We inspect dams, water intakes and harbour walls, and our own workshop builds the equipment that our crews use.
We need a tethered underwater inspection vehicle with a tilting camera, a scanning sonar and a claw that lifts, turns and grips, for jobs that now need divers.

1. Volume is 12 a year. Parts and labour should stay under €20,000 each, without sonar, tether and console.
2. It works at 100 m in fresh and sea water, IP68.
3. Our console supplies 300 V DC and 600 W through a 13 mm tether, which also holds an earth wire and one data pair. Stop button and earth-fault relay are in the console.
4. It passes a 700 × 600 mm hatch, is no longer than 1,000 mm with the claw stretched ahead, and weighs at most 35 kg in air.
5. At full depth, heading into a current of 0.3 m/s, it holds its place.
6. The claw takes things 10 to 100 mm across and up to 2 kg (weight in water). It reaches 80 mm past the vehicle's foremost part and keeps its grip without power. The vehicle should stay within 15° of level with that load.
7. The camera looks at least 70° up and 70° down, with its own light.
8. It carries our sonar head: 80 mm diameter, 150 mm long, 1.2 kg, 24 V, RS-485. The top 30 mm must see all round, and needs a guard.
9. If power fails with the claw empty, it floats up by itself, upright. On deck it stands unaided.
10. One flooded lamp, thruster or claw must not stop the rest. Lamps, sonar and claw are changed on deck with the main electronics still closed.
11. Our small instruments, up to 0.5 kg, have clamps for 15 mm round bar.

# The design

## What 100 m and 600 W ask for

Water at 100 m presses with 1.0 MPa. The other cases are:

- **Current.** The vehicle's front is about 0.57 × 0.52 m, so 0.3 m/s drags it with 0.5 × 1025 × 0.295 × 0.3² = 14 N. The tether (100 m × 13 mm, drag factor 1.2) takes 72 N, half of it at the vehicle. The need is 50 N.
- **Claw.** 2 kg is 19.6 N, taken at the finger tips.
- **Power.** 600 W limits the number of thrusters.

## Main choices

| Choice | Taken | Loses, and why |
|---|---|---|
| Thrust | Two thrusters along, two upright, 100 W each | Six angled ones move sideways too, but take the whole 600 W and cost two more units |
| Motor sealing | Cartridge closed at both ends | A motor open to the hull lets one worn shaft seal flood everything |
| Buoyancy | Two sealed PVC pipes, Ø70 × 4.5 | Machined deep-water foam stands more depth than we need, at a higher price |
| Frame | Welded round tube | Plastic side plates give our clamps nothing to hold |
| Claw | Ahead of the bow, starboard | Under the middle it would not tip the vehicle, but could not reach a wall |

The floats lie 420 mm above the floor, the hull at 293 and the zinc weights at 30, so the vehicle should right itself; its centres of mass and lift have to be worked out. Frame tubes have drain holes and flood, which keeps the trim the same at any depth.

## Keeping the water out

The hull is a Ø190 × 5 tube, 457 long. Its wall is 4 mm at the O-ring seats, where the hoop stress is 1.0 × 190 / (2 × 4) = 24 MPa. By the Windenburg–Trilling formula (wall/diameter 0.027, length/diameter 2.5) it buckles at about 9 MPa; metal softened by the welds yields sooner, at about 5 MPa. Welding pulls tubes out of round, so seats are turned small and bored to size afterwards. Their mouths are relieved, so that O-rings pass the screw holes unsqueezed.

The acrylic dome, radius 79 and 6 thick, carries 1.0 × 79 / (2 × 6) = 6.6 MPa.

The PVC pipes buckle at about 2E/(1−ν²) × (4.5/65.5)³ = 2.3 MPa with E = 3,000 MPa. That is a little over twice the load, without creep, which has to be worked in and may call for a thicker wall.

## Thrusters and claw: needed and given

| Axis | Needs | Has |
|---|---|---|
| Two main propellers | 50 N | about 2 × 40 N, at 0.7 N m each |
| Two upright propellers | 16 N (2 kg less 0.4 kg of lift) | about 2 × 40 N |
| Camera tilt | 0.17 kg at 50 mm or less: 0.08 N m | 0.4 N m |
| Shoulder | 19.6 N × 0.245 m + 0.6 for the arm = 5.4 N m | 6 N m, 12 peak |
| Wrist | 19.6 N × 0.08 m = 1.6 N m | 1.8 N m, 3 peak |
| Jaws | hold without power | about 45 N at the tips |

A thruster shaft takes 40 N of thrust and 1.0 × π/4 × 8² = 50 N of water load. These 90 N go through the rear 6900 bearing into a step of the end bell. A wave spring of 53 N holds the shaft against astern thrust.

In the shoulder, a load at the outer edge of the open port finger lies 127 mm inboard of the bearings' middle: 19.6 × 0.127 = 2.5 N m. Two 6804s, 14 mm apart, take this as about 180 N each, and the inner one some 10 N more. The wrist's pair, 11 mm apart, has a harder time: 19.6 × 0.217 / 0.011 = 390 N each. In both joints the water adds 1.0 × π/4 × 22² = 380 N along the axis. A 6804 bears about 2,300 N at rest.

An M6 screw in a bronze push rod closes the jaws through two links. It is self-locking, so the grip holds with the power off. One jaw's plates pass between the other's, so the claw closes fully; wide open it is 123 mm between the rubber strips on its edges.

## Pieces at twelve a year

Nothing here pays for an injection mould or a casting.

| Family | Material | Process, and what it asks |
|---|---|---|
| Frame tubes and rods | 6063-T6 | Sawn, coped or bent, then welded; drain holes also vent the welds |
| Saddles, cradles, tray | 5052-H32 | Laser-cut, rolled or folded |
| Hull, pods, caps | 6061-T6 | Turned; seats bored after welding |
| Propellers | PA12 | Sintered from powder, both hands |
| Shafts, forearm, wrist collar | Stainless 316 | Turned; seal tracks on the shafts and forearm ground |
| Shoulder and arm cases | 6061-T6 | Milled from block; lids close metal to metal on O-rings |
| Fingers, cheeks | 6061-T6 | Laser-cut, 4 thick, flat |
| Wrist gear, push rod, links | Phosphor bronze | Hobbed, turned, laser-cut; they run on stainless |
| Floats, bumpers, skis | PVC, HDPE, PP | Sawn, turned, bent hot |

Bought parts include bearings, 25 bar lip seals, motors, shoulder servo, converters, hose clamps, pipe clamps, zinc anodes, the fingers' rubber strip and all connectors.

## Leads that can be cut

Lamps, sonar, shoulder and arm each have their own lead, fuse and potted socket in a bar under the hull. A cut lead lets no water into the hull. The tether is gripped by a braid that is shackled to the handle. In a straight lift the shackle slides to the middle between the handle's eyes, which are 290 mm apart. With 35 kg there, an 8 mm rod would see 343 × 290 / (4 × 50) = 497 MPa in bending, and stainless 316 yields at about 205 MPa. The handle is therefore 12 mm rod of duplex stainless 2205: up to 343 × 290 / (4 × 170) = 146 MPa, a third of that steel's 450 MPa yield. Lifting out of the water, with its jerks, is to be tested. The rod takes an 8 mm shackle, and the tether is tied clear of the handle's screws. Rod and shackle weigh 0.2 kg more than thin ones, which is saved on the zinc. A clip just ahead of the tether plug takes snags.

The 300 V become 48 V in a converter clamped to the water-cooled stern cap, with the tray's end wall and heat-sink compound between them.

## Putting it together, and taking it apart

1. Weld and coat frame and hull; put weights and skis on the frame.
2. Build four thruster cartridges and plug them in.
3. Build the electronics on the stern cap, slide them in and join four plugs from the bow. Close the dome and test under vacuum.
4. Build the claw and bolt it to the frame.
5. Lower the hull on its cradles, band it and plug in the tether. Add guard and floats, then handle, lamps and sonar.
6. Plug in the leads, shackle the tether's grip to the handle and trim in a tank.

For service, four screws and a plug free a stern thruster; an upright one needs handle, floats and propeller guard off first, which is slow. With dome and bow ring off, four plugs and the stern cap's four screws free the electronics, which leave with the cap.

## Check against the brief

| Need | Verdict |
|---|---|
| 12 a year, €20,000 | Not costed; parts and labour have to be priced. Pipe floats, four like thrusters and printed propellers serve it |
| 100 m, IP68 | To be tested, beginning with the floats |
| 300 V, 600 W | Not shown yet, though the controller has a limit. At full power the thruster shafts take 4 × 103 W; at 80% efficiency, with 82 W for the rest, that is about 595 W before converter loss, and more than 600 W with it. The controller therefore holds the four drivers to 430 W together. With converters of at least 90%, that makes (430 + 82 / 0.9) / 0.9 = 579 W. The other 21 W, at 2 A, allow 5.2 Ω in the tether's power wires; their resistance and the converters' efficiency are to be found, and the limit set to suit. The earth wire ends on the hull, the data pair at a modem. Either pair of thrusters takes 258 W at full power, so it keeps its 2 × 40 N |
| Hatch 700 × 600 | Met: about 580 × 517 |
| Length 1,000 | Met: about 890 |
| 35 kg | Estimated 30; to be weighed |
| 0.3 m/s | 80 N against 50 N by estimate; to be tested |
| 10 to 100 mm, 80 mm reach | Met: 0 to 123 mm; 88 mm with jaws open |
| 2 kg | Drives suffice on paper, with 0.6 N m (shoulder) and 0.2 N m (wrist) left for seal drag, to be tested. Two bare jaws would hold 2 × 45 × 0.2 = 18 N by friction, less than 19.6 N, so rubber strips, 2 thick, are glued to the gripping edges. They begin 2 mm behind the tips, so flat things under about 24 mm thick still meet bare metal first; the strips must be glued 1 mm further forward, where they stand proud of the tips. Their friction on wet, slimy things must be well above 19.6 / (2 × 45) = 0.22; to be tested. Until then a heavy load must be hooked or caged |
| Grip without power | Met: the thread climbs 1 / (π × 5.35) = 0.06, under a friction of about 0.1, so the screw locks |
| Within 15° of level | **Missed** at 2 kg: about 30° nose down, estimated. Up to 0.5 kg it stays within 10°. A weight driven aft by a motor would cure it, but is heavy and dear, and its mass and travel have to be worked out: does the buyer want it, or will 30° do? |
| Camera 70° | Tilt met: 80° each way, though near the ends the dome's ring cuts into the picture. Light **missed** at steep angles, since the three lamps shine straight ahead. One upper lamp must point up and the low one down, which leaves one for the view ahead. Their bolts don't turn them that way, so new brackets, with a free view past floats, tether and arm, and the run of both leads have to be worked out; the picture is to be judged at 0° and 70° |
| Sonar view | Met but for three 6 mm guard rods, which shade 3 to 5° each: can the buyer work with that? Two bands hold the head; its lead has 24 V and RS-485. The window starts at 480 mm, above handle (472) and floats (455) |
| Floats up, stands | Estimated 0.4 kg light in sea water. Fresh water lifts 30.4 × 0.025 / 1.025 = 0.74 kg less, so one long zinc collar from each skid and a short one, 0.7 kg in water, come off there; to be trimmed. With an instrument of 0.5 kg in water it would sink, unless another long collar, 0.3 kg in water, comes off. It stands on its skis |
| One flood, deck service | Deck service met: the plugs lie under the closed hull. Separate cartridges, fuses and sockets keep a flood local; whether a flooded claw disturbs the sonar's data line is to be tested. Once the lamps are turned, only one shines ahead; if it floods, sonar and compass must bring the vehicle home. A second lamp ahead, or the buyer's answer that this is enough, is still needed |
| 15 mm bar | Met: stub and crossbars are 15 mm; 0.5 kg at the stub's end bends it with 4.9 × 70 / 235 = 1.5 MPa |

The tilt with a full load comes from a claw ahead of thrusters that cannot trim pitch. Such loads are hauled up by the tether. The vehicle also cannot move sideways, and the tether's loop beside the dome can show at the edge of the picture; if so, it must be led further aft.

The model below has neither the turned lamps nor a driven weight against the tilt, and its finger strips have yet to move 1 mm toward the tips. The lamps hold up its release, as do all sums, prices and tests named here and the buyer's answers on tilt, sonar and light.

design.py (build123d, millimetres) builds the pieces and their assembly, and ends with product, the parts list, where each made piece names the folder of its shop programs. Its other words: bodies: what moves as one, the first standing still; joins: how the copies of a body hold; joints: a tree, each at 0 in the pose drawn; stops: copies that meet at the end of a range; loops: pins that close a linkage; couples: gears, screws, belts and cables; cables: drawn only; order: each copy with the way it comes from, and how far; show: about six seconds of the product at work; yearly: how many are made in a year; spec: the ratings, loads, sizes and flows of such a product; drives: what moves each axis; tools: tool points with their payload. Part 1 of 5:

FILE: design.py
"""Tethered inspection ROV with four thrusters, a tilting camera, a scanning sonar and a three-function claw.

The bow points to -y, port is +x, and the skis stand on z = 0.
"""
from collections import defaultdict
from math import acos, asin, atan2, cos, degrees, hypot, pi, radians, sin, sqrt, tan

from build123d import *


# ---------------------------------------------------------------- frame
SIDE_X, POST_Y, SKID_Z, FLOAT_Z, HULL_Z = 250, 343, 30, 420, 293
SKID_D, SKID_WALL, SKID_BEND_R, SKID_RISE, SKID_TAIL = 25, 3, 75, 60, 40
TUBE_D, TUBE_WALL, BAR_D, BAR_WALL, ROD_D = 20, 2, 15, 2, 6
UPRIGHT_Y, RAIL_Z, STERN_BAR_Z, BRACE_Z = -212, 234, 167, 112
STRUT_Y, STUB_X, STUB_Z, STUB_LENGTH = (-134, 195), 72, 144, 80
SADDLE_T, SADDLE_PLAY, SADDLE_SPAN, SADDLE_LENGTH, SADDLE_SHIFT, SADDLE_BAND = 2.5, 0.12, 140, 50, 10, 21
CRADLE_T, CRADLE_SPAN, CRADLE_LENGTH, CRADLE_BAND = 3, 112, 60, 19
PAD_LENGTH, GUARD_Y, CROSS_ROD_PITCH, CROSS_ROD_DIP = 164, 40, 148, 28
HOOP_R, HOOP_LENGTH, HOOP_Z = 45, 177, 236
STAY_PAD_T, STAY_PAD_LENGTH, POD_PAD_SPAN, BARREL_PAD_SPAN = 2, 30, 46, 28
KEEL_ROD_D, KEEL_R, KEEL_Z, KEEL_SHIFT = 5, 42, 133, -23
RIVET_NUT_D, RIVET_NUT_RIM, CROSSBAR_SCREW, POST_SCREW = 6, 0.8, 72, 90
DRAIN_D, SKID_DRAIN_D, SKID_DRAIN_Y, DRAIN_INSET = 3, 5, (-220, 0, 220), 8
SKI_T, SKI_W, SKI_BEND_R, SKI_TIP, SKI_TIE_BACK = 4, 50, 100, 22, 10
CLAMP_Y, CLAMP_SIZE, CLAMP_PITCH, CLAMP_RECESS = 162, (50, 30, 18), 33, (47, 16, 1.5)  # DIN 3015-1 group 3
WEIGHT_D, WEIGHT_LENGTH, TRIM_LENGTH, WEIGHT_SCREW_R, WEIGHT_SCREW_PITCH = 50, 33, 16, 18.5, 20
WEIGHTS, TRIM_WEIGHTS = [(1, -90), (1, 122), (-1, -66)], [(1, 246), (-1, -100)]  # side, y
SKID_TIE_Y, SKID_TIE_TAIL = 257, 32
BALLAST_SIZE, BALLAST_Y, BALLAST_BANDS = (30, 8, 250), 15, (-92, 112)
BAND_W, BAND_T, STRUT_BAND_Z, POST_BAND_Z, PAD_SHIFT, PAD_BAND = 10, 0.6, 91, 226, 4, 8.5

# ---------------------------------------------------------------- floats, sonar and lamps
FLOAT_D, FLOAT_WALL, FLOAT_LENGTH = 70, 4.5, 690
PLUG_FLANGE, PLUG_DEPTH, PLUG_BOSS_D, BALL_SKIRT = 3, 10, 30, 12
SONAR_X, SONAR_Y, SONAR_TOP, SONAR_D, SONAR_LENGTH, SONAR_BANDS = 156, -152, 510, 80, 150, (464, 433)
SONAR_SADDLE_SPAN, SONAR_SADDLE_LENGTH, SONAR_SADDLE_Z, SONAR_STUD_D = 60, 66, 440, 12
SONAR_DIMPLE, SONAR_DIMPLE_D = (16, 12), 14
CAGE_R, CAGE_TOP, CAGE_LOW, CAGE_FOOT_X, CAGE_RUNG_X, CAGE_BEND_R, CAGE_LEAN, CAGE_BANDS = 68, 514, 412, 237, 219, 12, 35, (-206, -105)
LAMP_X, LAMP_Y, LAMP_Z, LOW_LAMP_Y, LOW_LAMP_Z = 143, -256, 335, -285, 182
BEZEL_D, BEZEL_LENGTH, BEZEL_LIP, BEZEL_WINDOW, BEZEL_THREAD = 45, 22, 3, 33, 40
LAMP_D, LAMP_LENGTH, LAMP_ROOM_D, LAMP_ROOM_END, LAMP_PASSAGE, LAMP_FLAT, LAMP_BOLT, LAMP_SCREW_Y = 32, 74, 27, 30, 6, 13.5, 57, 6.7
GLASS_D, GLASS_T, LAMP_THREAD_Z, STRAP_T, STRAP_W, STRAP_SPARE_HOLE = 37, 5, -15, 3, 20, 39

# ---------------------------------------------------------------- hull
HULL_D, HULL_WALL, HULL_FRONT, HULL_REAR = 190, 5, -217, 240
HULL_SEAT, HULL_PLAY, HULL_SPIGOT, HULL_CORD, HULL_GROOVES, END_BORE = 182, 0.15, 27, 3.5, (12.5, 19.5), 164
HULL_RELIEF, POD_RELIEF, SEAT_RAMP, SCREW_INSET = (184, 9), (66.4, 8.2), 20, 5.5  # diameter and depth of the mouth, in which the O-rings pass the screw holes unsqueezed
PRY_SLOT = (3, 2.5)  # depth and width
BOW_LENGTH, BOW_FLANGE, STERN_LENGTH, STERN_WALL = 17, 3, 16, 12
DOME_Y, DOME_R, DOME_T, DOME_DRAFT, DOME_FLANGE_D, DOME_SEAL_D, DOME_SEAL_STEP = -248, 79, 6, 4, 168, 160, 2
DOME_RING_HEIGHT, DOME_THREAD, DOME_PITCH, DOME_THREAD_Z = 16, 180, 1.5, (5.5, 12.5)
SPANNER_D, SPANNER_R, SPANNER_ANGLE, SPANNER_DEPTH = 4, 87, 47, 8
LUG_Y, LUG_T, LUG_W, LUG_RISE, HANDLE_D, HANDLE_Z, HANDLE_Y, HANDLE_BEND_R = (-138, 152), 5, 18, 17, 12, 466, (-42, 56), 36
WET_THREAD, WET_THREAD_LENGTH, WET_ACROSS, WET_NOSE_D, TAP_CLEARANCE = 12, 9, 17, 14, 1  # the sockets of the leads that run in the water
KEEL_BAR_SIZE, KEEL_BAR_Y, TETHER_PORT_Y, EARTH_STUD_Y, PORT_Y = (30, 10, 230), 20, -76, -50, (-30, -6, 18, 42, 66, 90)
KEEL_THREADS = [(TETHER_PORT_Y, 16, 1.5), (EARTH_STUD_Y, 4, None), *[(y, WET_THREAD, 1) for y in PORT_Y]]  # y, size, pitch
ANODE_Y, ANODE_D, ANODE_T, ANODE_SEAT = 118, 30, 12, 7
NECK_D, NECK_WALL, NECK_Y, NECK_PORT_D = 32, 4, (-55, 96), 16

# ---------------------------------------------------------------- tether, leads and sockets
TETHER_D, LEAD_D, BEND_RATIO, PLUG_Z, PLUG_BOOT = 13, 5, 3.2, 18, 40
TETHER_WAY = [(-29, -189, 178), (-40, -232, 196), (-45, -281, 216), (-64, -301, 238), (-90, -298, 275), (-88, -283, 323), (-68, -251, 364), (-45, -202, 391), (-27, -117, 404), (-24, -32, 405),
              (-29, 114, 407), (-28, 175, 406), (-14, 240, 413), (30, 311, 438), (60, 385, 433), (70, 496, 390), (60, 634, 322), (15, 720, 262), (-80, 880, 160), (-225, 1010, 55), (-370, 1000, 6.5), (-480, 885, 6.5), (-716, 652, 6.5),
              (-861, 539, 6.5), (-937, 286, 6.5), (-916, 145, 6.5), (-862, 6, 6.5)]
GRIP_FROM, GRIP_TURNS, GRIP_LAY, CORD_D, TETHER_TIE = 13, 6, 66, 1.2, 10  # the braid begins, and the tie sits, at those points of the tether's way
GRIP_EYE_D, GRIP_THROAT, GRIP_LEGS = 5, (-2, 200, 425), [[(-8, 236, 433), (6, 275, 441)], [(6, 232, 419), (20, 268, 421)]]  # the cords are laid up in two legs, which end in one eye
SHACKLE_D, SHACKLE_W, SHACKLE_LENGTH, SHACKLE_RUN, SHACKLE_RISE, THIMBLE = 8, 16, 32, 30, 20, (16, 11, 10)  # the thimble: rim, groove, width
ARM_LOOP, WRAP_D = [(-80, -317, 171), (-75, -330, 195), (-83, -323, 220), (-96, -294, 233), (-106, -250, 236), (-102, -190, 222)], 9
LOOM_Z, SOCKET_HEIGHT, CORE_D, COIL_R, COIL_Y = 296, 7, 3, 24, (74, 92)
KEEL_LEADS = {"low lamp": ("Lamp", 1), "arm": ("Arm", -1), "port lamp": ("Lamp", 1), "starboard lamp": ("Lamp", -1),
              "sonar": ("Tool", 1), "shoulder": ("Tool", -1)}  # from the bow aft: the kind of connector, and the side that its lead leaves to
CLIP_T, CLIP_W, CLIP_TAIL, TETHER_CLIP_RUN, ARM_CLIP_N, ARM_CLIP_U = 1.6, 12, 5.5, 67, 20, -128.5  # P-clips
TIE_T, TIE_W, TIE_STANDOFF, NECK_TIE_X, STRUT_TIE_Z = 1.1, 3.6, 3, (106, 120), (203, 135)  # ties that carry the leads
CONTROL_SOCKETS = {"24 V": (39, -40), "port lamp": (39, -27), "low lamp": (39, -15), "sonar": (39, -3), "depth": (39, 26.5), "camera": (-39, -40), "starboard lamp": (-39, -27),
                   "shoulder": (-39, -15), "arm": (-39, -3), "thrusters": (-39, 19), "tilt": (-10, -40), "modem": (0, 42)}
POWER_SOCKETS = {"48 V": (0, 20), "auxiliary": (-3, -19), "port vertical": (44, -12), "port main": (44, 12), "starboard vertical": (-44, -12), "starboard main": (-44, 12)}
SOCKETS = {**CONTROL_SOCKETS, **POWER_SOCKETS}

# ---------------------------------------------------------------- pods and thrusters
POD_X, POD_Z, POD_D, POD_BORE, POD_FRONT, POD_REAR, POD_BAND_Y = 168, 250, 72, 64, -166, 188, -87
BARREL_Y, BARREL_D, BARREL_BOTTOM, BARREL_TOP, BARREL_PORT_Z = 28, 76, 182, 305, 228
POD_HORN = 19  # a pod tube ends so far from the barrel's axis: the horns of its cope are blunt, and the weld fills the vee beside them
POD_SEAT, POD_PLAY, POD_SPIGOT, POD_CORD, POD_GROOVES, CAP_BORE = 65, 0.06, 22, 2.5, (11, 16.2), 47
NOSE_LENGTH, BARREL_CAP_LENGTH, BARREL_CAP_RIM, HEAD_LENGTH, SENSOR_Y, NOSE_SCREW_Z, NOSE_DIMPLE_Z = 69, 33, 12, 24, -108, 26, 38
NOSE_WALL, BARREL_CAP_WALL = 14, 6
BOSS_D, BOSS_LENGTH, BOSS_RISE = 22, 10, 4  # a flat seat for the depth sensor's O-ring
SENSOR_D, SENSOR_RINGS, SENSOR_TIE_Z = 20, (34, 42, 50, 58), 26
STATOR_D, STATOR_BORE, STATOR_LENGTH, STATOR_Z, ROTOR_D = 50, 27, 30, -18, 26
SLEEVE_D, SLEEVE_END, BELL_T, BELL_SCREW_R, BELL_WIRE_R, BELL_GROOVE = 62, -65, 4, 28, 17.5, 61
SHAFT_D, SHAFT_BODY_D, FRONT_BEARING_Z, REAR_BEARING_Z, DRIVE_PIN_Z = 8, 12, -1, -65, 28
SHAFT_SEALS, SEAL_W, SMALL_CORD = ((16, 9), (18, 19)), 5, 1.5  # outside diameter and z of each seal, with grease between them
SHAFT_SEAL_BACKER = (8.8, 17.7, 1.5)  # behind the outer seal: bore, outside, thickness
WAVE_SPRING, BELL_RELIEF, LAND_PLAY = (21.8, 17.2, 1.6), (18, 1), 1  # outside, bore and fitted height; diameter and depth; between a shaft and the land behind its seal
PROP_Z, PROP_HUB_D, PROP_HUB_LENGTH, PROP_PITCH, PROP_BLADES, BLADE_EDGE, SPINNER_LENGTH, SPINNER_RIM = 25, 34, 29, 100, 3, 1.4, 26, 8
BLADE_SECTIONS = [(12, 24, 5), (23, 35, 4.4), (34, 47, 3.8), (45, 57, 3.2), (55, 61, 2.8), (64, 55, 2.4), (69.5, 43, 2.2), (72.5, 29, 2.1), (74, 14, 2)]  # radius, chord, thickness

# ---------------------------------------------------------------- rack and camera
TRAY_W, TRAY_T, TRAY_DROP, TRAY_LIP, TRAY_BACK, TRAY_FRONT, TRAY_SCREW_X, VENT_RISE = 130, 3, 35, 12, 46, -167, 20, 62
BULKHEAD_D, BULKHEAD_T, NOTCH_R, NOTCH_CIRCLE, STANDOFF_LENGTH = 178.5, 6, 22, 85, 10
PANEL_SPOTS = {"port motors": (60, 28), "starboard motors": (-60, 28), "keel": (36, -54), "inlet": (-36, -54)}  # x and height above the hull's axis
PANEL_THREAD, PANEL_BACK, PANEL_BOOT, PANEL_BOOT_REACH, TILT_HOLE, CAMERA_HOLE = 20, 12, 12, 16, (-30, 40), (0, -47)
CONTROL_BOARD, CONTROL_Y, POWER_BOARD, POWER_Y, BOARD_T, BOARD_INSET, BOARD_CORNER = (120, 100), -80, (120, 60), 54, 1.6, 5, 3
MAIN_CONVERTER, CONVERTER_RISE, CONVERTER_INSET, CONVERTER_BASE, AUX_CONVERTER, AUX_CONVERTER_Y = (110, 76, 28), 7, 6, 7, (44, 62, 18), 176
INLET_FUSE, INLET_FUSE_Y = (16, 56, 16), 115
MODEM, MODEM_Y, DRIVER, DRIVER_X, DRIVER_Y = (80, 36, 18), 2, (34, 56, 14), 44, (119, 179)
CAMERA_TILT, CAMERA_SIZE, CAMERA_BACK, LENS_D, LENS_FRONT = 30, (40, 40, 50), 20, 38, 66
MOUNT_T, CRADLE_X, YOKE_X, YOKE_W = 3, 24.5, 30.5, 30
TILT_TEETH, BELT_PITCH, BELT_W, PULLEY_X, TILT_CENTRES, TILT_MOTOR_LENGTH = (40, 20), 2, 6, 36, 49.6, 46  # GT2 belt, 160 mm

# ---------------------------------------------------------------- arm: v across, n up, u forward from the jaw pivots
ARM_X, SHOULDER_Y, SHOULDER_Z, ARM_DROOP, ARM_LENGTH = -148, -247, 171, 32, 150
MOUNT_PLATE_T, MOUNT_PLATE_FRONT, MOUNT_PLATE_BOTTOM, MOUNT_PLATE_SNIPE = 5, -297, 135, 20
BOX_X, BOX_LENGTH, BOX_FRONT, BOX_REAR, BOX_TOP, BOX_BOTTOM, BOX_CORNER = -179, 60.5, 27, 24, 22, 57, 4.5
SERVO_SIZE, SERVO_TOP, SERVO_ROOM, SERVO_CORNER, SERVO_PILOT, SERVO_SCREW_X, SERVO_SCREW_Y, SERVO_GRIP = (34, 62, 34), 15, (35, 66), 7, (29, 1.5), 11, (-22, -40), 29
SERVO_PLUG, SERVO_PLUG_Y, SERVO_SOCKET_DEPTH, BAY_W, BAY_TOP, BAY_FLOOR, BAY_CORNER, BOX_GLAND_Z = (10, 4, 8), -31, 5, 14, -20, 11, 6, 18
BAY_SLACK = [(0, SERVO_PLUG_Y, 22), (4, -46, 22), (4, -46, 13), (2, -22.5, 13), (-3, -22.5, 24), (-4, -36, 21), (0, -45, BOX_GLAND_Z)]  # how the servo's cores lie folded
SHOULDER_SEAL, SEAL_BACKER, SHOULDER_BEARING_Z, BOX_FLOOR, LID_POCKET = (22, 35), (22.8, 34.7, 1.5), (7, 21), 31, 5  # the backer: bore, outside, thickness
SHOULDER_JOURNAL = 19.98  # ground to 20 g6: the arm only rocks, so its shaft slides into the bearings and lies between its shoulder and a circlip
LANTERN_GROOVE, LANTERN_HOLE_D, TEST_LINK_D = (3, 0.8), 2, 4  # the shoulder spacer's groove (width, depth) and cross hole, and the hole from that groove to the cable bay
EAR_D, EAR_SPOTS, EAR_RISE, EAR_FROM, EAR_TO = 12, (7, -15), 28, 8.5, 36
LID_T, LID_FRONT, LID_TOP = 8, 47, 35
COVER_W, COVER_T, COVER_BOSS, COVER_SCREW, BOX_COVER_Z, HOUSING_COVER_U = 32, 4, (18, 2), 11, 16.5, -153
GROOVE_LAND, GROOVE_W, GROOVE_DEPTH, TEST_PORT_D, COVER_SEAL_D, VENT_THREAD = 1.2, 2, 1.15, 3, 8, 11  # the covers close metal to metal, on O-rings in grooves
FLANGE_D, FLANGE_T, FLANGE_SCREW_R, TANG, TANG_W = 42, 4, 15.5, 4, 16
HOUSING_V, HOUSING_N, HOUSING_FRONT, HOUSING_STEP, HOUSING_REAR, CAP_LENGTH = (-26, 45), 23, -107, -120, -170, 24
ROOM_V, ROOM_N, ROOM_R, LEDGE_U, ROOM_FLOOR, CAP_WALL, GEAR_ROOMS, ARM_GLAND = (-16.5, 36.5), 16.5, 6.5, -147, -134, 3, (32, 19), (11, -161)
CAN_D, CAN_BORE, CAN_LENGTH, CAN_WALL = 28, 24.5, 64.5, 2.5  # round the wrist motor's tail
COLLAR_D, COLLAR_LENGTH, COLLAR_FLANGE, COLLAR_SPIGOT, COLLAR_GROOVE, COLLAR_PLATE_T, WRIST_BEARING_U = 38, 13, (41, 2), 4.9, 1.5, 3, (-121, -132)
RING_ABUTMENT, SPACER_PLAY = 23.6, 0.2  # what bears on a 6804's inner ring alone; between the wrist spacer and the forearm
FOREARM_D, FOREARM_JOURNAL, FOREARM_NOSE, FOREARM_END, ROD_BORE, MOTOR_BORE, THRUST_U = 22, 20, 19, -142.5, 12, 16, -77
GEAR_BACKLASH, PINION_BORE, PINION_PIN_D, PINION_PIN_Z, SCREW_SOCKET = 0.08, 6, 2, -2.8, 9
GEAR_MODULE, GEAR_TEETH, GEAR_WIDTH, GEAR_U, WRIST_PLATE_T, PINION_HUB = 0.8, (36, 20), 6, -141, 4, (12, 5.5)
WRIST_SWING, STOP_LUG, STOP_PIN_D, STOP_PIN_R = 100, (6, 13.2, 5), 4, 12  # the lug: width, outer radius, height
WRIST_MOTOR_LENGTH, WRIST_MOTOR_SHAFT, JAW_MOTOR_LENGTH, MOTOR_FLAT = 80, 12, 62, 1.6
THRUST_BEARING, THRUST_COLLAR, JAW_STOP_D, JAW_STOP_SINK, JAW_OVERRUN = (8, 16, 5), (14, 3), 5, 2, 0.5
JAW_MOTOR_U, JAW_LOCK_U, PUSH_ROD_END, PUSH_ROD_GROOVES, SCREW_TIP, SCREW_PITCH = -108, -102.5, -62, (-36, -41), -54, 1
PALM_FRONT, PALM_REAR, PALM_N, PALM_NECK, PALM_SCREW = -30, -42, 11, 18, (22, -22)
KEY_SOCKET_D, KEY_SOCKET_DEPTH = 4.2, 2
PLATE_T, PIVOT_V, PILLAR_D, INNER_JAW_N, OUTER_JAW_N, JAW_SWING = 4, 25, 8, 2.2, 6.65, 42
LEVER, LINK_LENGTH, LINK_R, LINK_PIN, CROSSHEAD_PIN_V, CROSSHEAD_W, CROSSHEAD_BACK, ROD_STUD = 16, 12, 4.2, 5, 5.5, 20, 12, 7.5
CHEEK_CORNERS = [(26, -30), (38, -17), (38, 6), (20, 20)]
FINGER_CORNERS = [(4, -13, 9), (55, 63, 6), (41, 86, 1), (38, 84, 1), (44, 64, 20), (31, 43, 30), (-10, 24, 3)]  # from the pivot
FINGER_SCREWS = [(0, 20), (22, 32)]
FINGER_PAD = (2, 2, 24)  # thickness, where it begins behind the tip, how far it runs past the last bend of the hollow

# ---------------------------------------------------------------- sizes that follow from those above
HULL_R, FLOAT_R, POD_R, BARREL_R = HULL_D / 2, FLOAT_D / 2, POD_D / 2, BARREL_D / 2
SADDLE_R, CRADLE_R = FLOAT_R + SADDLE_PLAY + SADDLE_T, HULL_R + CRADLE_T
RISE = radians(SKID_RISE)
SKID_END_Z = SKID_Z + SKID_BEND_R * (1 - cos(RISE)) + SKID_TAIL * sin(RISE)
SKID_CORNER_Y = POST_Y - (SKID_END_Z - SKID_Z) / tan(RISE)
STRUT_LENGTH = hypot(SIDE_X, HULL_Z - SKID_Z)
HULL_LENGTH = HULL_REAR - HULL_FRONT
DOME_SEAT_Y = HULL_FRONT - BOW_LENGTH
STERN_FLOOR_Y = HULL_REAR + STERN_LENGTH - STERN_WALL
NECK_DROP = HULL_Z - POD_Z
STERN_STAY_Y = POST_Y - TUBE_D / 2 - HOOP_LENGTH
BARREL_STAY_Z = FLOAT_Z - SADDLE_R - HOOP_LENGTH
GEAR_CENTRES = GEAR_MODULE * sum(GEAR_TEETH) / 2
LEVER_PIN = (-LEVER * cos(radians(JAW_SWING / 2)), LEVER * sin(radians(JAW_SWING / 2)))
CROSSHEAD_U = LEVER_PIN[1] - sqrt(LINK_LENGTH**2 - (PIVOT_V + LEVER_PIN[0] - CROSSHEAD_PIN_V) ** 2)
JAW_STROKE = 2 * LEVER_PIN[1]
X, Y, Z = Vector(1, 0, 0), Vector(0, 1, 0), Vector(0, 0, 1)
CENTRE_HOLE = 2  # for the lathe's tailstock
GLUE_PLAY = 0.03  # for retaining compound
SIDES = (1, -1)  # port, starboard
COARSE = {2: 0.4, 2.5: 0.45, 3: 0.5, 4: 0.7, 5: 0.8, 6: 1, 8: 1.25}
BEARINGS = {"684": (4, 5.6, 9, 4), "686": (6, 8.2, 13, 5), "6804": (20, 23.8, 32, 7), "6900": (10, 13.8, 22, 6)}  # bore, inner race, outside, width


# ================================================================ drawing aids
def at(origin, z=Z, x=None):
    return Plane(Vector(origin), x_dir=x, z_dir=z).location


def polar(r, angle, z=0):
    return Vector(r * cos(radians(angle)), r * sin(radians(angle)), z)


def rounded_path(points, radii, closed=False):
    """Lines through the points; a corner with a radius is rounded, one with a negative figure is chamfered."""
    points, spans, edges = [Vector(p) for p in points], [], []
    for k, (p, r) in enumerate(zip(points, radii)):
        if not r or (not closed and k in (0, len(points) - 1)):
            spans.append((p, None, p))
            continue
        a, b = (points[k - 1] - p).normalized(), (points[(k + 1) % len(points)] - p).normalized()
        half = acos(a.dot(b)) / 2
        back = r / tan(half) if r > 0 else -r
        spans.append((p + a * back, p + (a + b).normalized() * (r / sin(half) - r) if r > 0 else None, p + b * back))
    for k, (start, middle, end) in enumerate(spans):
        if (end - start).length > 1e-6:
            edges.append(Edge.make_line(start, end) if middle is None else Edge.make_three_point_arc(start, middle, end))
        following = spans[(k + 1) % len(spans)][0]
        if (closed or k + 1 < len(spans)) and (following - end).length > 1e-6:
            edges.append(Edge.make_line(end, following))
    return Wire(edges)


def outline(*corners):
    """A sketch on XY through corners (x, y) or (x, y, radius)."""
    face = Face(rounded_path([c[:2] for c in corners], [c[2] if len(c) > 2 else 0 for c in corners], closed=True))
    return face if face.normal_at().Z > 0 else -face


def oblong(x0, x1, y0, y1, r=0):
    return outline((x0, y0, r), (x1, y0, r), (x1, y1, r), (x0, y1, r))


def half_section(*corners):
    """A sketch to revolve about Z, through corners (diameter, z) or (diameter, z, radius)."""
    return Plane.XZ * outline(*[(c[0] / 2, *c[1:]) for c in corners])


def centre_hole(z):
    return [(CENTRE_HOLE, z), (0, z - CENTRE_HOLE / 2 / tan(radians(30)))]


def sleeve(outer, bore, z0, z1):
    return half_section((bore, z0), (outer, z0), (outer, z1), (bore, z1))


def wrap(circles, grow=0):
    """The taut line round circles (x, y, r), taken anticlockwise."""
    circles, edges = [(Vector(x, y), r + grow) for x, y, r in circles], []
    if len(circles) == 1:
        return Wire.make_circle(circles[0][1], Plane(circles[0][0]))
    pairs = list(zip(circles, circles[1:] + circles[:1]))
    normals = [degrees(atan2((q - p).Y, (q - p).X) - acos(max(-1, min(1, round((r - s) / (q - p).length, 9))))) for (p, r), (q, s) in pairs]
    for k, ((p, r), (q, s)) in enumerate(pairs):
        turn = (normals[k] - normals[k - 1]) % 360
        if r > 1e-6 and 1e-3 < turn < 359:
            edges.append(Edge.make_three_point_arc(*[p + polar(r, normals[k - 1] + turn * f) for f in (0, 0.5, 1)]))
        a, b = p + polar(r, normals[k]), q + polar(s, normals[k])
        if (b - a).length > 1e-5:
            edges.append(Edge.make_line(a, b))
    return Wire(edges)


def loop(circles, thickness):
    return Face(wrap(circles, thickness), [wrap(circles)])


def hole(start, along, d, depth, **more):
    """A drilled hole; more: countersink (diameter), ream (diameter)."""
    return dict(at=Vector(start), along=Vector(along).normalized(), d=d, depth=depth, **more)


def tapped(start, along, size, depth, pitch=None, through=False):
    """A tapped hole with so much thread."""
    lead = pitch or COARSE[size]
    drilled = depth + (4 if through else 2) * lead
    return hole(start, along, round(size - lead, 2), drilled, tap=size, tap_depth=depth + through * 2.5 * lead, **({"pitch": pitch} if pitch else {}))


def radial(make, r, z, angles, *sizes, **more):
    return [make(polar(r, a, z), polar(-1, a), *sizes, **more) for a in angles]


def drill(holes):
    """Cuts the holes from the part that is being built."""
    for h in holes:
        bore, depth = h.get("ream", h["d"]), h["depth"]
        top = h.get("tap", bore)
        mouth = h.get("countersink", top)
        wall = [(mouth, 1), (mouth, 0), (top, (top - mouth) / 2)] if mouth > top else [(top, 1)]
        if "tap" in h:
            wall += [(top, -h["tap_depth"]), (bore, -h["tap_depth"])]
        cutter = Solid.revolve(half_section((0, 1), *wall, (bore, -depth), (0, -depth - 0.3 * bore)), 360, Axis.Z)
        add(at(h["at"], -h["along"]) * cutter, mode=Mode.SUBTRACT)


def groove_size(seat, cord):
    """Root diameter and width of a groove that squeezes an O-ring by a fifth."""
    return seat - 1.6 * cord, round(1.36 * cord, 1)


def cut_grooves(seat, cord, starts):
    root, width = groove_size(seat, cord)
    for start in starts:
        revolve(sleeve(seat + 2, root, -start - width, -start), Axis.Z, mode=Mode.SUBTRACT)


def make_ring(outer, bore, length, edge=0.3):
    with BuildPart() as part:
        revolve(half_section((bore, 0), (outer, 0, -edge), (outer, length, -edge), (bore, length)), Axis.Z)
    return part.part


def make_plate(sketch, thickness, holes=()):
    with BuildPart() as part:
        extrude(sketch, thickness, dir=Z)
        drill(holes)
    return part.part


def cope_start(d, radius, offset=0):
    """How far from the other tube's axis a coped tube begins; its horns are left blunt."""
    return max(sqrt(max(radius**2 - (abs(offset) + d / 2) ** 2, 0)), 0.15 * d)


def tube_ends(d, length, copes, offsets=(0, 0), **_):
    return [cope_start(d, copes[0], offsets[0]) if copes[0] else 0, length - (cope_start(d, copes[1], offsets[1]) if copes[1] else 0)]


def make_tube(d, wall, length, copes=(0, 0), offsets=(0, 0), bevel=0, holes=()):
    """A tube along Z, coped at z = 0 and z = length to round work that lies along Y."""
    start, end = tube_ends(d, length, copes, offsets)
    with BuildPart() as part:
        revolve(sleeve(d, d - 2 * wall, start - d * bool(bevel), end), Axis.Z)
        if bevel:
            split(bisect_by=Plane.XY.rotated((bevel, 0, 0)))
        for radius, x, z in zip(copes, offsets, (0, length)):
            if radius:
                with Locations((x, 0, z)):
                    Cylinder(radius, 2 * d, rotation=(90, 0, 0), mode=Mode.SUBTRACT)
        drill(holes)
    return part.part


def make_bent(points, radii, d, wall=0, holes=()):
    """Rod or tube, bent through the points."""
    path = rounded_path(points, [0, *radii, 0])
    with BuildPart() as part:
        with BuildSketch(Plane(Vector(points[0]), z_dir=Vector(points[1]) - Vector(points[0]))):
            Circle(d / 2)
            if wall:
                Circle(d / 2 - wall, mode=Mode.SUBTRACT)
        sweep(path=path)
        drill(holes)
    return part.part


def make_rod(d, length):
    with BuildPart() as part:
        Cylinder(d / 2, length, align=(Align.CENTER, Align.CENTER, Align.MIN))
    return part.part


def make_shell(radius, t, span, length):
    """Sheet rolled about Z, centred on +X."""
    with BuildPart() as part:
        revolve(sleeve(2 * (radius + t), 2 * radius, -length / 2, length / 2).rotate(Axis.Z, -span / 2), Axis.Z, span)
    return part.part


def make_strip(points, t, radius, width, corner, holes=()):
    """Sheet folded along its middle line through points (x, z), lying width wide along Y."""
    points = [Vector(*p) for p in points]
    ways = [(b - a).normalized() for a, b in zip(points, points[1:])]
    left, right = [], []
    for k, p in enumerate(points):
        a, b = ways[max(k - 1, 0)], ways[min(k, len(ways) - 1)]
        shift, turn = Z.cross(a + b) * (t / 2 / (1 + a.dot(b))), a.cross(b).Z
        for side, sign in ((left, 1), (right, -1)):
            q = p + shift * sign
            side.append((q.X, q.Y, 0 if abs(turn) < 1e-6 else radius + t * (turn * sign < 0)))
    with BuildPart() as part:
        extrude(Plane.XZ * outline(*left, *right[::-1]), width / 2, both=True)
        tips = [Vector(p.X, y, p.Y) for p in (points[0], points[-1]) for y in (-width / 2, width / 2)]
        if corner:
            fillet([e for e in part.edges() if any((e.center() - tip).length < 1e-3 for tip in tips)], corner)
        drill(holes)
    return part.part


def u_shape(radius, length):
    """A hoop on XY, open at x = 0."""
    return dict(points=[(0, -radius, 0), (length, -radius, 0), (length, radius, 0), (0, radius, 0)], radii=[radius, radius])


def lug(rise):
    """A round-ended plate on XY that stands on y = 0, with a hole for M4."""
    r = LUG_W / 2
    return dict(sketch=outline((-r, 0), (r, 0), (r, rise + r, r), (-r, rise + r, r)), thickness=LUG_T, holes=[hole((0, rise, LUG_T), -Z, 4.5, LUG_T + 1)])


def clip_centre(d):
    """Where a P-clip holds its cable, from the foot of its screw."""
    return Vector(d / 2 + CLIP_T + CLIP_TAIL, 0, d / 2 + CLIP_T)


def tie_reach(d, cable_d):
    """From the axis of a tube to the cable in the clip of its tie."""
    return (d + cable_d) / 2 + TIE_STANDOFF


# ================================================================ frame: aluminium tube, TIG welded
def strut_point(side, z, y=0):
    return Vector(side * SIDE_X * (HULL_Z - z) / (HULL_Z - SKID_Z), y, z)


def strut_run(z):
    return STRUT_LENGTH * (z - SKID_Z) / (HULL_Z - SKID_Z)


def drain(d, z, side=X, through=False):
    """Each tube has a hole at its foot and at its head, so that it floods and drains; they also vent it while it is welded."""
    return [hole(side * d / 2 + Z * z, -side, DRAIN_D, d + 1 if through else 4)]


def level_drains(d, length, cope, up):
    """A level tube is drilled right through at both ends."""
    return [h for z in (cope + DRAIN_INSET, length - cope - DRAIN_INSET) for h in drain(d, z, up, through=True)]


SKID = dict(points=[(0, -POST_Y, SKID_END_Z - SKID_Z), (0, -SKID_CORNER_Y, 0), (0, SKID_CORNER_Y, 0), (0, POST_Y, SKID_END_Z - SKID_Z)],
            radii=[SKID_BEND_R] * 2, d=SKID_D, wall=SKID_WALL, holes=[hole((0, y, -SKID_D / 2), Z, SKID_DRAIN_D, 5) for y in SKID_DRAIN_Y])  # its air leaves through the posts
POST = dict(d=TUBE_D, wall=TUBE_WALL, length=FLOAT_Z - SKID_END_Z, copes=(0, SADDLE_R), bevel=90 - SKID_RISE,
            holes=[hole((0, TUBE_D / 2, FLOAT_Z - SKID_END_Z - POST_SCREW), -Y, RIVET_NUT_D, 5), *drain(TUBE_D, FLOAT_Z - SKID_END_Z - SADDLE_R - DRAIN_INSET, Y)])
UPRIGHT = dict(d=TUBE_D, wall=TUBE_WALL, length=FLOAT_Z - SKID_Z, copes=(SKID_D / 2, SADDLE_R),
               holes=drain(TUBE_D, SKID_D / 2 + DRAIN_INSET) + drain(TUBE_D, FLOAT_Z - SKID_Z - SADDLE_R - DRAIN_INSET))
RAIL = dict(d=TUBE_D, wall=TUBE_WALL, length=POST_Y + UPRIGHT_Y, copes=(TUBE_D / 2,) * 2, holes=level_drains(TUBE_D, POST_Y + UPRIGHT_Y, TUBE_D / 2, Y))
STERN_BAR = dict(d=TUBE_D, wall=TUBE_WALL, length=2 * SIDE_X, copes=(TUBE_D / 2,) * 2, holes=level_drains(TUBE_D, 2 * SIDE_X, TUBE_D / 2, Y))
CROSSBAR = dict(d=BAR_D, wall=BAR_WALL, length=2 * SIDE_X, copes=(SADDLE_R,) * 2,
                holes=[hole((0, BAR_D / 2, CROSSBAR_SCREW), -Y, RIVET_NUT_D, 5), *level_drains(BAR_D, 2 * SIDE_X, SADDLE_R, X)])
STRUT = dict(d=TUBE_D, wall=TUBE_WALL, length=STRUT_LENGTH, copes=(SKID_D / 2, CRADLE_R),
             holes=[hole((TUBE_D / 2, 0, strut_run(LOW_LAMP_Z)), -X, 5.5, TUBE_D + 1),  # takes a lamp
                    *drain(TUBE_D, SKID_D / 2 + DRAIN_INSET, -X), *drain(TUBE_D, STRUT_LENGTH - CRADLE_R - DRAIN_INSET)])
BRACE = dict(d=TUBE_D, wall=TUBE_WALL, length=STRUT_Y[1] - STRUT_Y[0], copes=(TUBE_D / 2,) * 2,
             holes=level_drains(TUBE_D, STRUT_Y[1] - STRUT_Y[0], TUBE_D / 2, Vector(-SIDE_X, HULL_Z - SKID_Z).normalized()))
STUB = dict(d=BAR_D, wall=BAR_WALL, length=STUB_LENGTH, holes=drain(BAR_D, 2 * DRAIN_INSET, through=True))
SADDLE = dict(radius=FLOAT_R + SADDLE_PLAY, t=SADDLE_T, span=SADDLE_SPAN, length=SADDLE_LENGTH)
FLOAT_PAD = dict(SADDLE, length=PAD_LENGTH)
HULL_CRADLE = dict(radius=HULL_R, t=CRADLE_T, span=CRADLE_SPAN, length=CRADLE_LENGTH)
POD_PAD = dict(radius=POD_R, t=STAY_PAD_T, span=POD_PAD_SPAN, length=STAY_PAD_LENGTH)
BARREL_PAD = dict(radius=BARREL_R, t=STAY_PAD_T, span=BARREL_PAD_SPAN, length=STAY_PAD_LENGTH)
SONAR_SADDLE = dict(radius=SONAR_D / 2, t=STAY_PAD_T, span=SONAR_SADDLE_SPAN, length=SONAR_SADDLE_LENGTH)
HOOP = dict(u_shape(HOOP_R, HOOP_LENGTH), d=ROD_D)
CROSS_ROD_END = Vector(SIDE_X, 0, 0) + Vector(-SIDE_X, 0, -CROSS_ROD_DIP).normalized() * SADDLE_R
CROSS_ROD = dict(points=[(-CROSS_ROD_END.X, 0, CROSS_ROD_END.Z), (0, 0, -CROSS_ROD_DIP), tuple(CROSS_ROD_END)], radii=[150], d=ROD_D)
POD_STAY_WAY = Vector(SIDE_X - POD_X, 0, HOOP_Z - POD_Z)
POD_STAY = dict(d=ROD_D, length=POD_STAY_WAY.length - POD_R - STAY_PAD_T - ROD_D / 2 - 0.25)
BARREL_STAY = dict(d=ROD_D, length=SIDE_X - POD_X - BARREL_R - STAY_PAD_T - ROD_D / 2)
KEEL_TOP = HULL_Z - sqrt(CRADLE_R**2 - (KEEL_R - KEEL_ROD_D / 2) ** 2)
KEEL_HOOP = dict(u_shape(KEEL_R, KEEL_TOP - KEEL_Z), d=KEEL_ROD_D)
KEEL_ROD = dict(d=KEEL_ROD_D, length=STRUT_Y[1] - STRUT_Y[0] - KEEL_ROD_D)
CAGE_TIP = SONAR_X - CAGE_R
CAGE_FOOT_Z = FLOAT_Z + sqrt(SADDLE_R**2 - (SIDE_X - CAGE_FOOT_X - ROD_D / 2) ** 2)
CAGE_BOW_HALF = [(CAGE_FOOT_X - SONAR_X, CAGE_FOOT_Z - CAGE_TOP), (CAGE_FOOT_X - SONAR_X, 0), (-CAGE_R, 0)]
CAGE_BOW = dict(points=[(x, -CAGE_R, z) for x, z in CAGE_BOW_HALF] + [(x, CAGE_R, z) for x, z in CAGE_BOW_HALF[::-1]],
                radii=[CAGE_BEND_R, CAGE_R, CAGE_R, CAGE_BEND_R], d=ROD_D)
CAGE_HOOP_X = SIDE_X - sqrt(SADDLE_R**2 - (FLOAT_Z - CAGE_LOW - ROD_D / 2) ** 2)
CAGE_HOOP = dict(u_shape(CAGE_R, CAGE_HOOP_X - CAGE_TIP), d=ROD_D)
CAGE_POST = dict(d=ROD_D, length=CAGE_TOP - CAGE_LOW - ROD_D)
CAGE_RUNG = dict(d=ROD_D, length=2 * CAGE_R - ROD_D)
SONAR_STUD = dict(d=SONAR_STUD_D, length=SIDE_X - SADDLE_R - SONAR_X - SONAR_D / 2 - STAY_PAD_T)
SKI_END = Vector(POST_Y, SKID_END_Z) + Vector(sin(RISE), -cos(RISE)) * ((SKID_D + SKI_T) / 2)
SKI_WAY = Vector(cos(RISE), sin(RISE))
SKI_HALF = [(SKI_END.X - (SKI_END.Y - SKI_T / 2) / tan(RISE), SKI_T / 2), tuple(SKI_END + SKI_WAY * SKI_TIP)[:2]]
SKI_TIE = SKI_END - SKI_WAY * SKI_TIE_BACK + Vector(sin(RISE), -cos(RISE)) * (SKI_T / 2)
SKI = dict(points=[(-x, z) for x, z in SKI_HALF[::-1]] + SKI_HALF, t=SKI_T, radius=SKI_BEND_R, width=SKI_W, corner=SKI_W / 2 - 1,
           holes=[hole((end * CLAMP_Y, 0, 0), Z, 4.5, SKI_T + 1, countersink=9.4) for end in SIDES]
           + [hole((end * SKI_TIE.X, y * (SKID_D / 2 + 0.6), SKI_TIE.Y), (-end * sin(RISE), 0, cos(RISE)), 5, SKI_T + 1) for end in SIDES for y in SIDES])
SKI_PAD_T = SKID_Z - CLAMP_SIZE[2] - SKI_T
SKI_PAD = dict(sketch=oblong(-CLAMP_SIZE[0] / 2, CLAMP_SIZE[0] / 2, -CLAMP_SIZE[1] / 2, CLAMP_SIZE[1] / 2, 5), thickness=SKI_PAD_T,
               holes=[tapped((x, 0, SKI_PAD_T), -Z, size, SKI_PAD_T, through=True) for x, size in ((-CLAMP_PITCH / 2, 6), (0, 4), (CLAMP_PITCH / 2, 6))])
FLOAT = dict(d=FLOAT_D, wall=FLOAT_WALL, length=FLOAT_LENGTH)
FLOAT_PLUG_HOLES = [tapped((0, 0, PLUG_FLANGE + BALL_SKIRT), -Z, 5, 13)]
BALL_SCREW_SEAT = BALL_SKIRT + FLOAT_R - 6


def make_skid():
    return make_bent(**SKID)


def make_post():
    return make_tube(**POST)


def make_upright():
    return make_tube(**UPRIGHT)


def make_rail():
    return make_tube(**RAIL)


def make_stern_bar():
    return make_tube(**STERN_BAR)


def make_crossbar():
    return make_tube(**CROSSBAR)


def make_strut():
    return make_tube(**STRUT)


def make_brace():
    return make_tube(**BRACE)


def make_stub():
    return make_tube(**STUB)


def make_saddle():
    return make_shell(**SADDLE)


def make_float_pad():
    return make_shell(**FLOAT_PAD)


def make_hull_cradle():
    return make_shell(**HULL_CRADLE)


def make_pod_pad():
    return make_shell(**POD_PAD)


def make_barrel_pad():
    return make_shell(**BARREL_PAD)


def make_sonar_saddle():
    return make_shell(**SONAR_SADDLE)


def make_hoop():
    return make_bent(**HOOP)


def make_cross_rod():
    return make_bent(**CROSS_ROD)


def make_pod_stay():
    return make_rod(**POD_STAY)


def make_barrel_stay():
    return make_rod(**BARREL_STAY)


def make_keel_hoop():
    return make_bent(**KEEL_HOOP)


def make_keel_rod():
    return make_rod(**KEEL_ROD)


def make_cage_bow():
    return make_bent(**CAGE_BOW)


def make_cage_hoop():
    return make_bent(**CAGE_HOOP)


def make_cage_post():
    return make_rod(**CAGE_POST)


def make_cage_rung():
    return make_rod(**CAGE_RUNG)


def make_sonar_stud():
    return make_rod(**SONAR_STUD)


def make_ski():
    return make_strip(**SKI)


def make_ski_pad():
    return make_plate(**SKI_PAD)


def make_ballast_bar():
    with BuildPart() as part:
        Box(*BALLAST_SIZE)
    return part.part


def make_float():
    return make_tube(**FLOAT)


def make_float_plug():
    spigot, top = FLOAT_D - 2 * FLOAT_WALL - 0.2, PLUG_FLANGE + BALL_SKIRT
    with BuildPart() as part:
        revolve(half_section((0, -PLUG_DEPTH), (spigot, -PLUG_DEPTH, -1), (spigot, 0), (FLOAT_D, 0), (FLOAT_D, PLUG_FLANGE),
                             (PLUG_BOSS_D - 0.2, PLUG_FLANGE), (PLUG_BOSS_D - 0.2, top, -1), (0, top)), Axis.Z)
        drill(FLOAT_PLUG_HOLES)
    return part.part


def make_ball_bumper():
    top = BALL_SKIRT + FLOAT_R
    with BuildPart() as part:
        revolve(half_section((0, 0), (FLOAT_D, 0, -0.5), (FLOAT_D, top, FLOAT_R), (0, top)), Axis.Z)
        revolve(half_section((0, 0), (PLUG_BOSS_D + 2, 0), (PLUG_BOSS_D, 1), (PLUG_BOSS_D, BALL_SKIRT + 1), (5.5, BALL_SKIRT + 1),
                             (5.5, BALL_SCREW_SEAT), (10, BALL_SCREW_SEAT), (10, top), (0, top)), Axis.Z, mode=Mode.SUBTRACT)
    return part.part


# ================================================================ hull and pods: one painted weldment, dry inside; each thruster is sealed off from it
SCREW_ANGLES, NOSE_TURN = (45, 135, 225, 315), 45
NECK_ANGLE = degrees(atan2(-NECK_DROP, sqrt(HULL_R**2 - NECK_DROP**2)))
HULL_SCREW_HOLES = [h for z in (SCREW_INSET, HULL_LENGTH - SCREW_INSET) for h in radial(hole, HULL_R, z, SCREW_ANGLES, 3.4, 5, countersink=7.2)]
# The ports are drilled before necks and keel bar cover them. The bar is seal-welded all round and then tapped; its drills and taps run out freely in the wider ports.
HULL_PORTS = ([h for y in NECK_Y for h in radial(hole, HULL_R, y - HULL_FRONT, (NECK_ANGLE, 180 - NECK_ANGLE), NECK_PORT_D, 7)]
              + [hole((0, -HULL_R, y - HULL_FRONT), Y, size + TAP_CLEARANCE, 7) for y, size, _ in KEEL_THREADS])
KEEL_BAR_HOLES = ([tapped((0, -KEEL_BAR_SIZE[1] / 2, y - KEEL_BAR_Y), Y, size, KEEL_BAR_SIZE[1], pitch, True) for y, size, pitch in KEEL_THREADS]
                  + [tapped((0, -KEEL_BAR_SIZE[1] / 2, ANODE_Y - KEEL_BAR_Y), Y, 4, 6.2)])
NECK = dict(d=NECK_D, wall=NECK_WALL, length=POD_X, copes=(HULL_R, POD_R), offsets=(NECK_DROP, 0))
KEEL_Z_FACE, BILGE_Z = HULL_Z - HULL_R - KEEL_BAR_SIZE[1], HULL_Z - HULL_R + HULL_WALL
TAB_DROP = HULL_Z - CRADLE_R - (KEEL_Z_FACE - PLUG_Z) - clip_centre(TETHER_D).X
LUG, TETHER_TAB = lug(LUG_RISE), lug(TAB_DROP)
LUG_X = HANDLE_D / 2 + 0.2
LUG_Z = HULL_Z + sqrt(HULL_R**2 - LUG_X**2)
HANDLE_EYES = [Vector(0, y, LUG_Z + LUG_RISE - HANDLE_Z) for y in LUG_Y]
HANDLE_KNEES = [Vector(0, y, 0) for y in HANDLE_Y]
HANDLE_TIPS = [eye + (eye - knee).normalized() * HANDLE_D for eye, knee in zip(HANDLE_EYES, HANDLE_KNEES)]
HANDLE = dict(points=[HANDLE_TIPS[0], *HANDLE_KNEES, HANDLE_TIPS[1]], radii=[HANDLE_BEND_R] * 2, d=HANDLE_D,
              holes=[hole(eye + X * HANDLE_D / 2, -X, 4.2, HANDLE_D + 1) for eye in HANDLE_EYES])
SPIGOT_PLAY, SPIGOT_THREAD = 0.3, 6.3  # of the collar that lies in a tube's mouth and takes the screws
HULL_SPIGOT_HOLES = radial(tapped, (HULL_RELIEF[0] - SPIGOT_PLAY) / 2, -SCREW_INSET, SCREW_ANGLES, 3, SPIGOT_THREAD)
DOME_RING_THREAD_Z = (BOW_FLANGE + 0.3 - BOW_LENGTH, DOME_THREAD_Z[1] + 0.5 - BOW_LENGTH)
DOME_RING_HOLES = [hole(polar(SPANNER_R, SPANNER_ANGLE + a, DOME_RING_HEIGHT), -Z, SPANNER_D, SPANNER_DEPTH) for a in (0, 180)]  # for a pin spanner
CONVERTER_SPOTS = [(x * (MAIN_CONVERTER[0] / 2 - CONVERTER_INSET), CONVERTER_RISE + y * (MAIN_CONVERTER[1] / 2 - CONVERTER_INSET)) for x in SIDES for y in SIDES]

STERN_CAP_HOLES = HULL_SPIGOT_HOLES + [tapped((x, y, STERN_LENGTH - STERN_WALL), Z, 4, 7.2) for x, y in CONVERTER_SPOTS] + [
    tapped((0, VENT_RISE, STERN_LENGTH), -Z, 10, STERN_WALL, 1, True)]
POD_SPIGOT_HOLES = radial(tapped, (POD_RELIEF[0] - SPIGOT_PLAY) / 2, -SCREW_INSET, SCREW_ANGLES, 3, SPIGOT_THREAD)


def pod_screw_holes(r, z, turn=0):
    return radial(hole, r, z, [a + turn for a in SCREW_ANGLES], 3.4, r - POD_BORE / 2 + 1, countersink=7.2)


def pod_tube(end_y, neck_y, turn, *holes):
    """Sizes of a pod tube: its open end at z = 0, the barrel along Y, the hull toward +X."""
    return dict(length=abs(end_y - BARREL_Y), holes=[*pod_screw_holes(POD_R, SCREW_INSET, turn), hole((POD_R, 0, abs(end_y - neck_y)), -X, NECK_PORT_D, 6), *holes])


PORT_BOW_TUBE = pod_tube(POD_FRONT, NECK_Y[0], NOSE_TURN, hole((0, -POD_R, SENSOR_Y - POD_FRONT), Y, BOSS_D + 0.2, 8))
BOSS_HOLES = [tapped((0, 0, BOSS_LENGTH), -Z, 10, BOSS_LENGTH, 1, True)]
STARBOARD_BOW_TUBE = pod_tube(POD_FRONT, NECK_Y[0], NOSE_TURN)
STERN_TUBE = pod_tube(POD_REAR, NECK_Y[1], 0)
BARREL_LENGTH, POD_SEAT_DEPTH, HULL_SEAT_DEPTH = BARREL_TOP - BARREL_BOTTOM, POD_SPIGOT + 2.5, HULL_SPIGOT + 0.5
BARREL_HOLES = pod_screw_holes(BARREL_R, SCREW_INSET) + pod_screw_holes(BARREL_R, BARREL_LENGTH - SCREW_INSET) + [
    hole((0, -BARREL_R, BARREL_PORT_Z - BARREL_BOTTOM), Y, NECK_PORT_D, 8)]
NOSE_SCREW_HOLE = dict(*radial(tapped, POD_R, NOSE_SCREW_Z, [-NOSE_TURN], 3, 5.5), countersink=6)
NOSE_PULLER = dict(tapped((0, 0, NOSE_LENGTH), -Z, 3, 9.5), countersink=7.2)  # blind: a puller goes in here, and a screw keeps it clean
NOSE_HOLES = POD_SPIGOT_HOLES + radial(hole, POD_R, NOSE_DIMPLE_Z, [-NOSE_TURN], 6, 1) + [NOSE_SCREW_HOLE]


def seat(d, relief, bore, depth):
    """The mouth of a tube at z = 0, from inside outward: the O-rings' seat, a ramp, and the relief that the screw holes break into."""
    mouth_d, mouth_depth = relief
    ramp = (mouth_d - d) / 2 / tan(radians(SEAT_RAMP))
    return [(bore, depth), (d, depth), (d, mouth_depth + ramp), (mouth_d, mouth_depth), (mouth_d, 0, -0.3)]


def far_end(corners, length):
    return [(d, length - z, *corner) for d, z, *corner in corners[::-1]]


def spigot(d, relief):
    """From where the O-rings lie up to the flange at z = 0."""
    collar, depth = relief[0] - SPIGOT_PLAY, relief[1] - SPIGOT_PLAY
    return [(d, -depth), (collar, -depth), (collar, 0)]


def hull_section(seat_d):
    """Welding pulls a tube out of round, so all seats are turned small and cut to size afterwards."""
    end = seat(seat_d, HULL_RELIEF, HULL_D - 2 * HULL_WALL, HULL_SEAT_DEPTH)
    return half_section(*end, (HULL_D, 0, -0.4), (HULL_D, HULL_LENGTH, -0.4), *far_end(end, HULL_LENGTH))


def make_hull_tube():
    with BuildPart() as part:
        revolve(hull_section(HULL_SEAT), Axis.Z)
        drill(HULL_PORTS + HULL_SCREW_HOLES)
    return part.part


def make_keel_bar():
    with BuildPart() as part:
        Box(*KEEL_BAR_SIZE)
        drill(KEEL_BAR_HOLES)
    return part.part


def make_neck():
    return make_tube(**NECK)


def make_lug():
    return make_plate(**LUG)


def make_tether_tab():
    return make_plate(**TETHER_TAB)


def make_handle():
    return make_bent(**HANDLE)


def make_bow_ring():
    land, window, step, relief = HULL_SEAT - HULL_PLAY, 2 * (DOME_R - DOME_T + 1), BOW_LENGTH - DOME_SEAL_STEP, DOME_THREAD - 2.4
    with BuildPart() as part:
        revolve(half_section((END_BORE, -HULL_SPIGOT, -0.5), (land, -HULL_SPIGOT, -1), *spigot(land, HULL_RELIEF), (HULL_D, 0, -0.4), (HULL_D, BOW_FLANGE, -0.4),
                             (relief, BOW_FLANGE), (relief, DOME_THREAD_Z[0]), (DOME_THREAD, DOME_THREAD_Z[0]), (DOME_THREAD, DOME_THREAD_Z[1], -1), (relief - 2, DOME_THREAD_Z[1]),
                             (relief - 2, step), (DOME_SEAL_D, step), (DOME_SEAL_D, BOW_LENGTH), (window, BOW_LENGTH, -0.5), (window, 0), (END_BORE, -5)), Axis.Z)
        cut_grooves(HULL_SEAT, HULL_CORD, HULL_GROOVES)
        drill(HULL_SPIGOT_HOLES)
    return part.part


def dome_side(radius, z):
    """Corners of a half ball with a drafted skirt that comes down to z."""
    centre, draft = DOME_SEAT_Y - DOME_Y, radians(DOME_DRAFT)  # the draft frees it from the plug
    width = lambda height: 2 * (radius / cos(draft) + (centre - height) * tan(draft))
    return [(width(z), z), (width(centre + radius), centre + radius, radius), (0, centre + radius)]


def make_dome():
    with BuildPart() as part:
        revolve(half_section((DOME_FLANGE_D, 0), (DOME_FLANGE_D, DOME_T), *dome_side(DOME_R, DOME_T), *dome_side(DOME_R - DOME_T, 0)[::-1]), Axis.Z)
    return part.part


def make_dome_ring():
    bore, recess, core = 2 * DOME_R + 4, DOME_FLANGE_D + 0.6, DOME_THREAD - DOME_PITCH
    mouth_z, end_z = DOME_RING_THREAD_Z
    with BuildPart() as part:
        revolve(half_section((DOME_THREAD, mouth_z), (HULL_D, mouth_z, -0.4), (HULL_D, 4, 4), (bore + 6, DOME_RING_HEIGHT), (bore, DOME_RING_HEIGHT, -0.5), (bore, DOME_T),
                             (recess, DOME_T), (recess, 0.5 - DOME_SEAL_STEP, -0.5), (core, 0.5 - DOME_SEAL_STEP), (core, end_z), (DOME_THREAD, end_z)), Axis.Z)
        drill(DOME_RING_HOLES)
    return part.part


def make_stern_cap():
    land, floor = HULL_SEAT - HULL_PLAY, STERN_LENGTH - STERN_WALL
    with BuildPart() as part:
        revolve(half_section((0, floor), (END_BORE, floor, 1), (END_BORE, -HULL_SPIGOT, -0.5), (land, -HULL_SPIGOT, -1), *spigot(land, HULL_RELIEF), (HULL_D, 0, -0.4),
                             (HULL_D, STERN_LENGTH, 6), (0, STERN_LENGTH)), Axis.Z)
        cut_grooves(HULL_SEAT, HULL_CORD, HULL_GROOVES)
        with Locations(*[(side * HULL_R, 0, PRY_SLOT[1] / 2) for side in SIDES]):  # two levers ease the cap out of its seat
            Box(2 * PRY_SLOT[0], HULL_R, PRY_SLOT[1], mode=Mode.SUBTRACT)
        drill(STERN_CAP_HOLES)
    return part.part


def make_pod_tube(length, holes, seat_d=POD_SEAT):
    end = length - POD_HORN
    with BuildPart() as part:
        revolve(half_section(*seat(seat_d, POD_RELIEF, POD_BORE, POD_SEAT_DEPTH), (POD_D, 0, -0.4), (POD_D, end), (POD_BORE, end)), Axis.Z)
        with Locations((0, 0, length)):
            Cylinder(BARREL_R, 2 * POD_D, rotation=(90, 0, 0), mode=Mode.SUBTRACT)
        drill(holes)
    return part.part


def make_port_bow_tube():
    return make_pod_tube(**PORT_BOW_TUBE)


def make_starboard_bow_tube():
    return make_pod_tube(**STARBOARD_BOW_TUBE)


def make_stern_tube():
    return make_pod_tube(**STERN_TUBE)


def barrel_section(seat_d):
    end = seat(seat_d, POD_RELIEF, POD_BORE, POD_SEAT_DEPTH)
    return half_section(*end, (BARREL_D, 0, -0.8), (BARREL_D, BARREL_LENGTH, -1.5), *far_end(end, BARREL_LENGTH))


def make_barrel():
    with BuildPart() as part:
        revolve(barrel_section(POD_SEAT), Axis.Z)
        drill(BARREL_HOLES)
    return part.part


def make_sensor_boss():
    with BuildPart() as part:
        revolve(half_section((0, 0), (BOSS_D, 0, -0.5), (BOSS_D, BOSS_LENGTH, -0.5), (0, BOSS_LENGTH)), Axis.Z)
        drill(BOSS_HOLES)
    return part.part


def make_pod_cap(floor, outside, holes):
    land = POD_SEAT - POD_PLAY
    with BuildPart() as part:
        revolve(half_section((0, floor), (CAP_BORE, floor, 1), (CAP_BORE, -POD_SPIGOT, -0.5), (land, -POD_SPIGOT, -1), *spigot(land, POD_RELIEF), *outside), Axis.Z)
        cut_grooves(POD_SEAT, POD_CORD, POD_GROOVES)
        drill(holes)
    return part.part
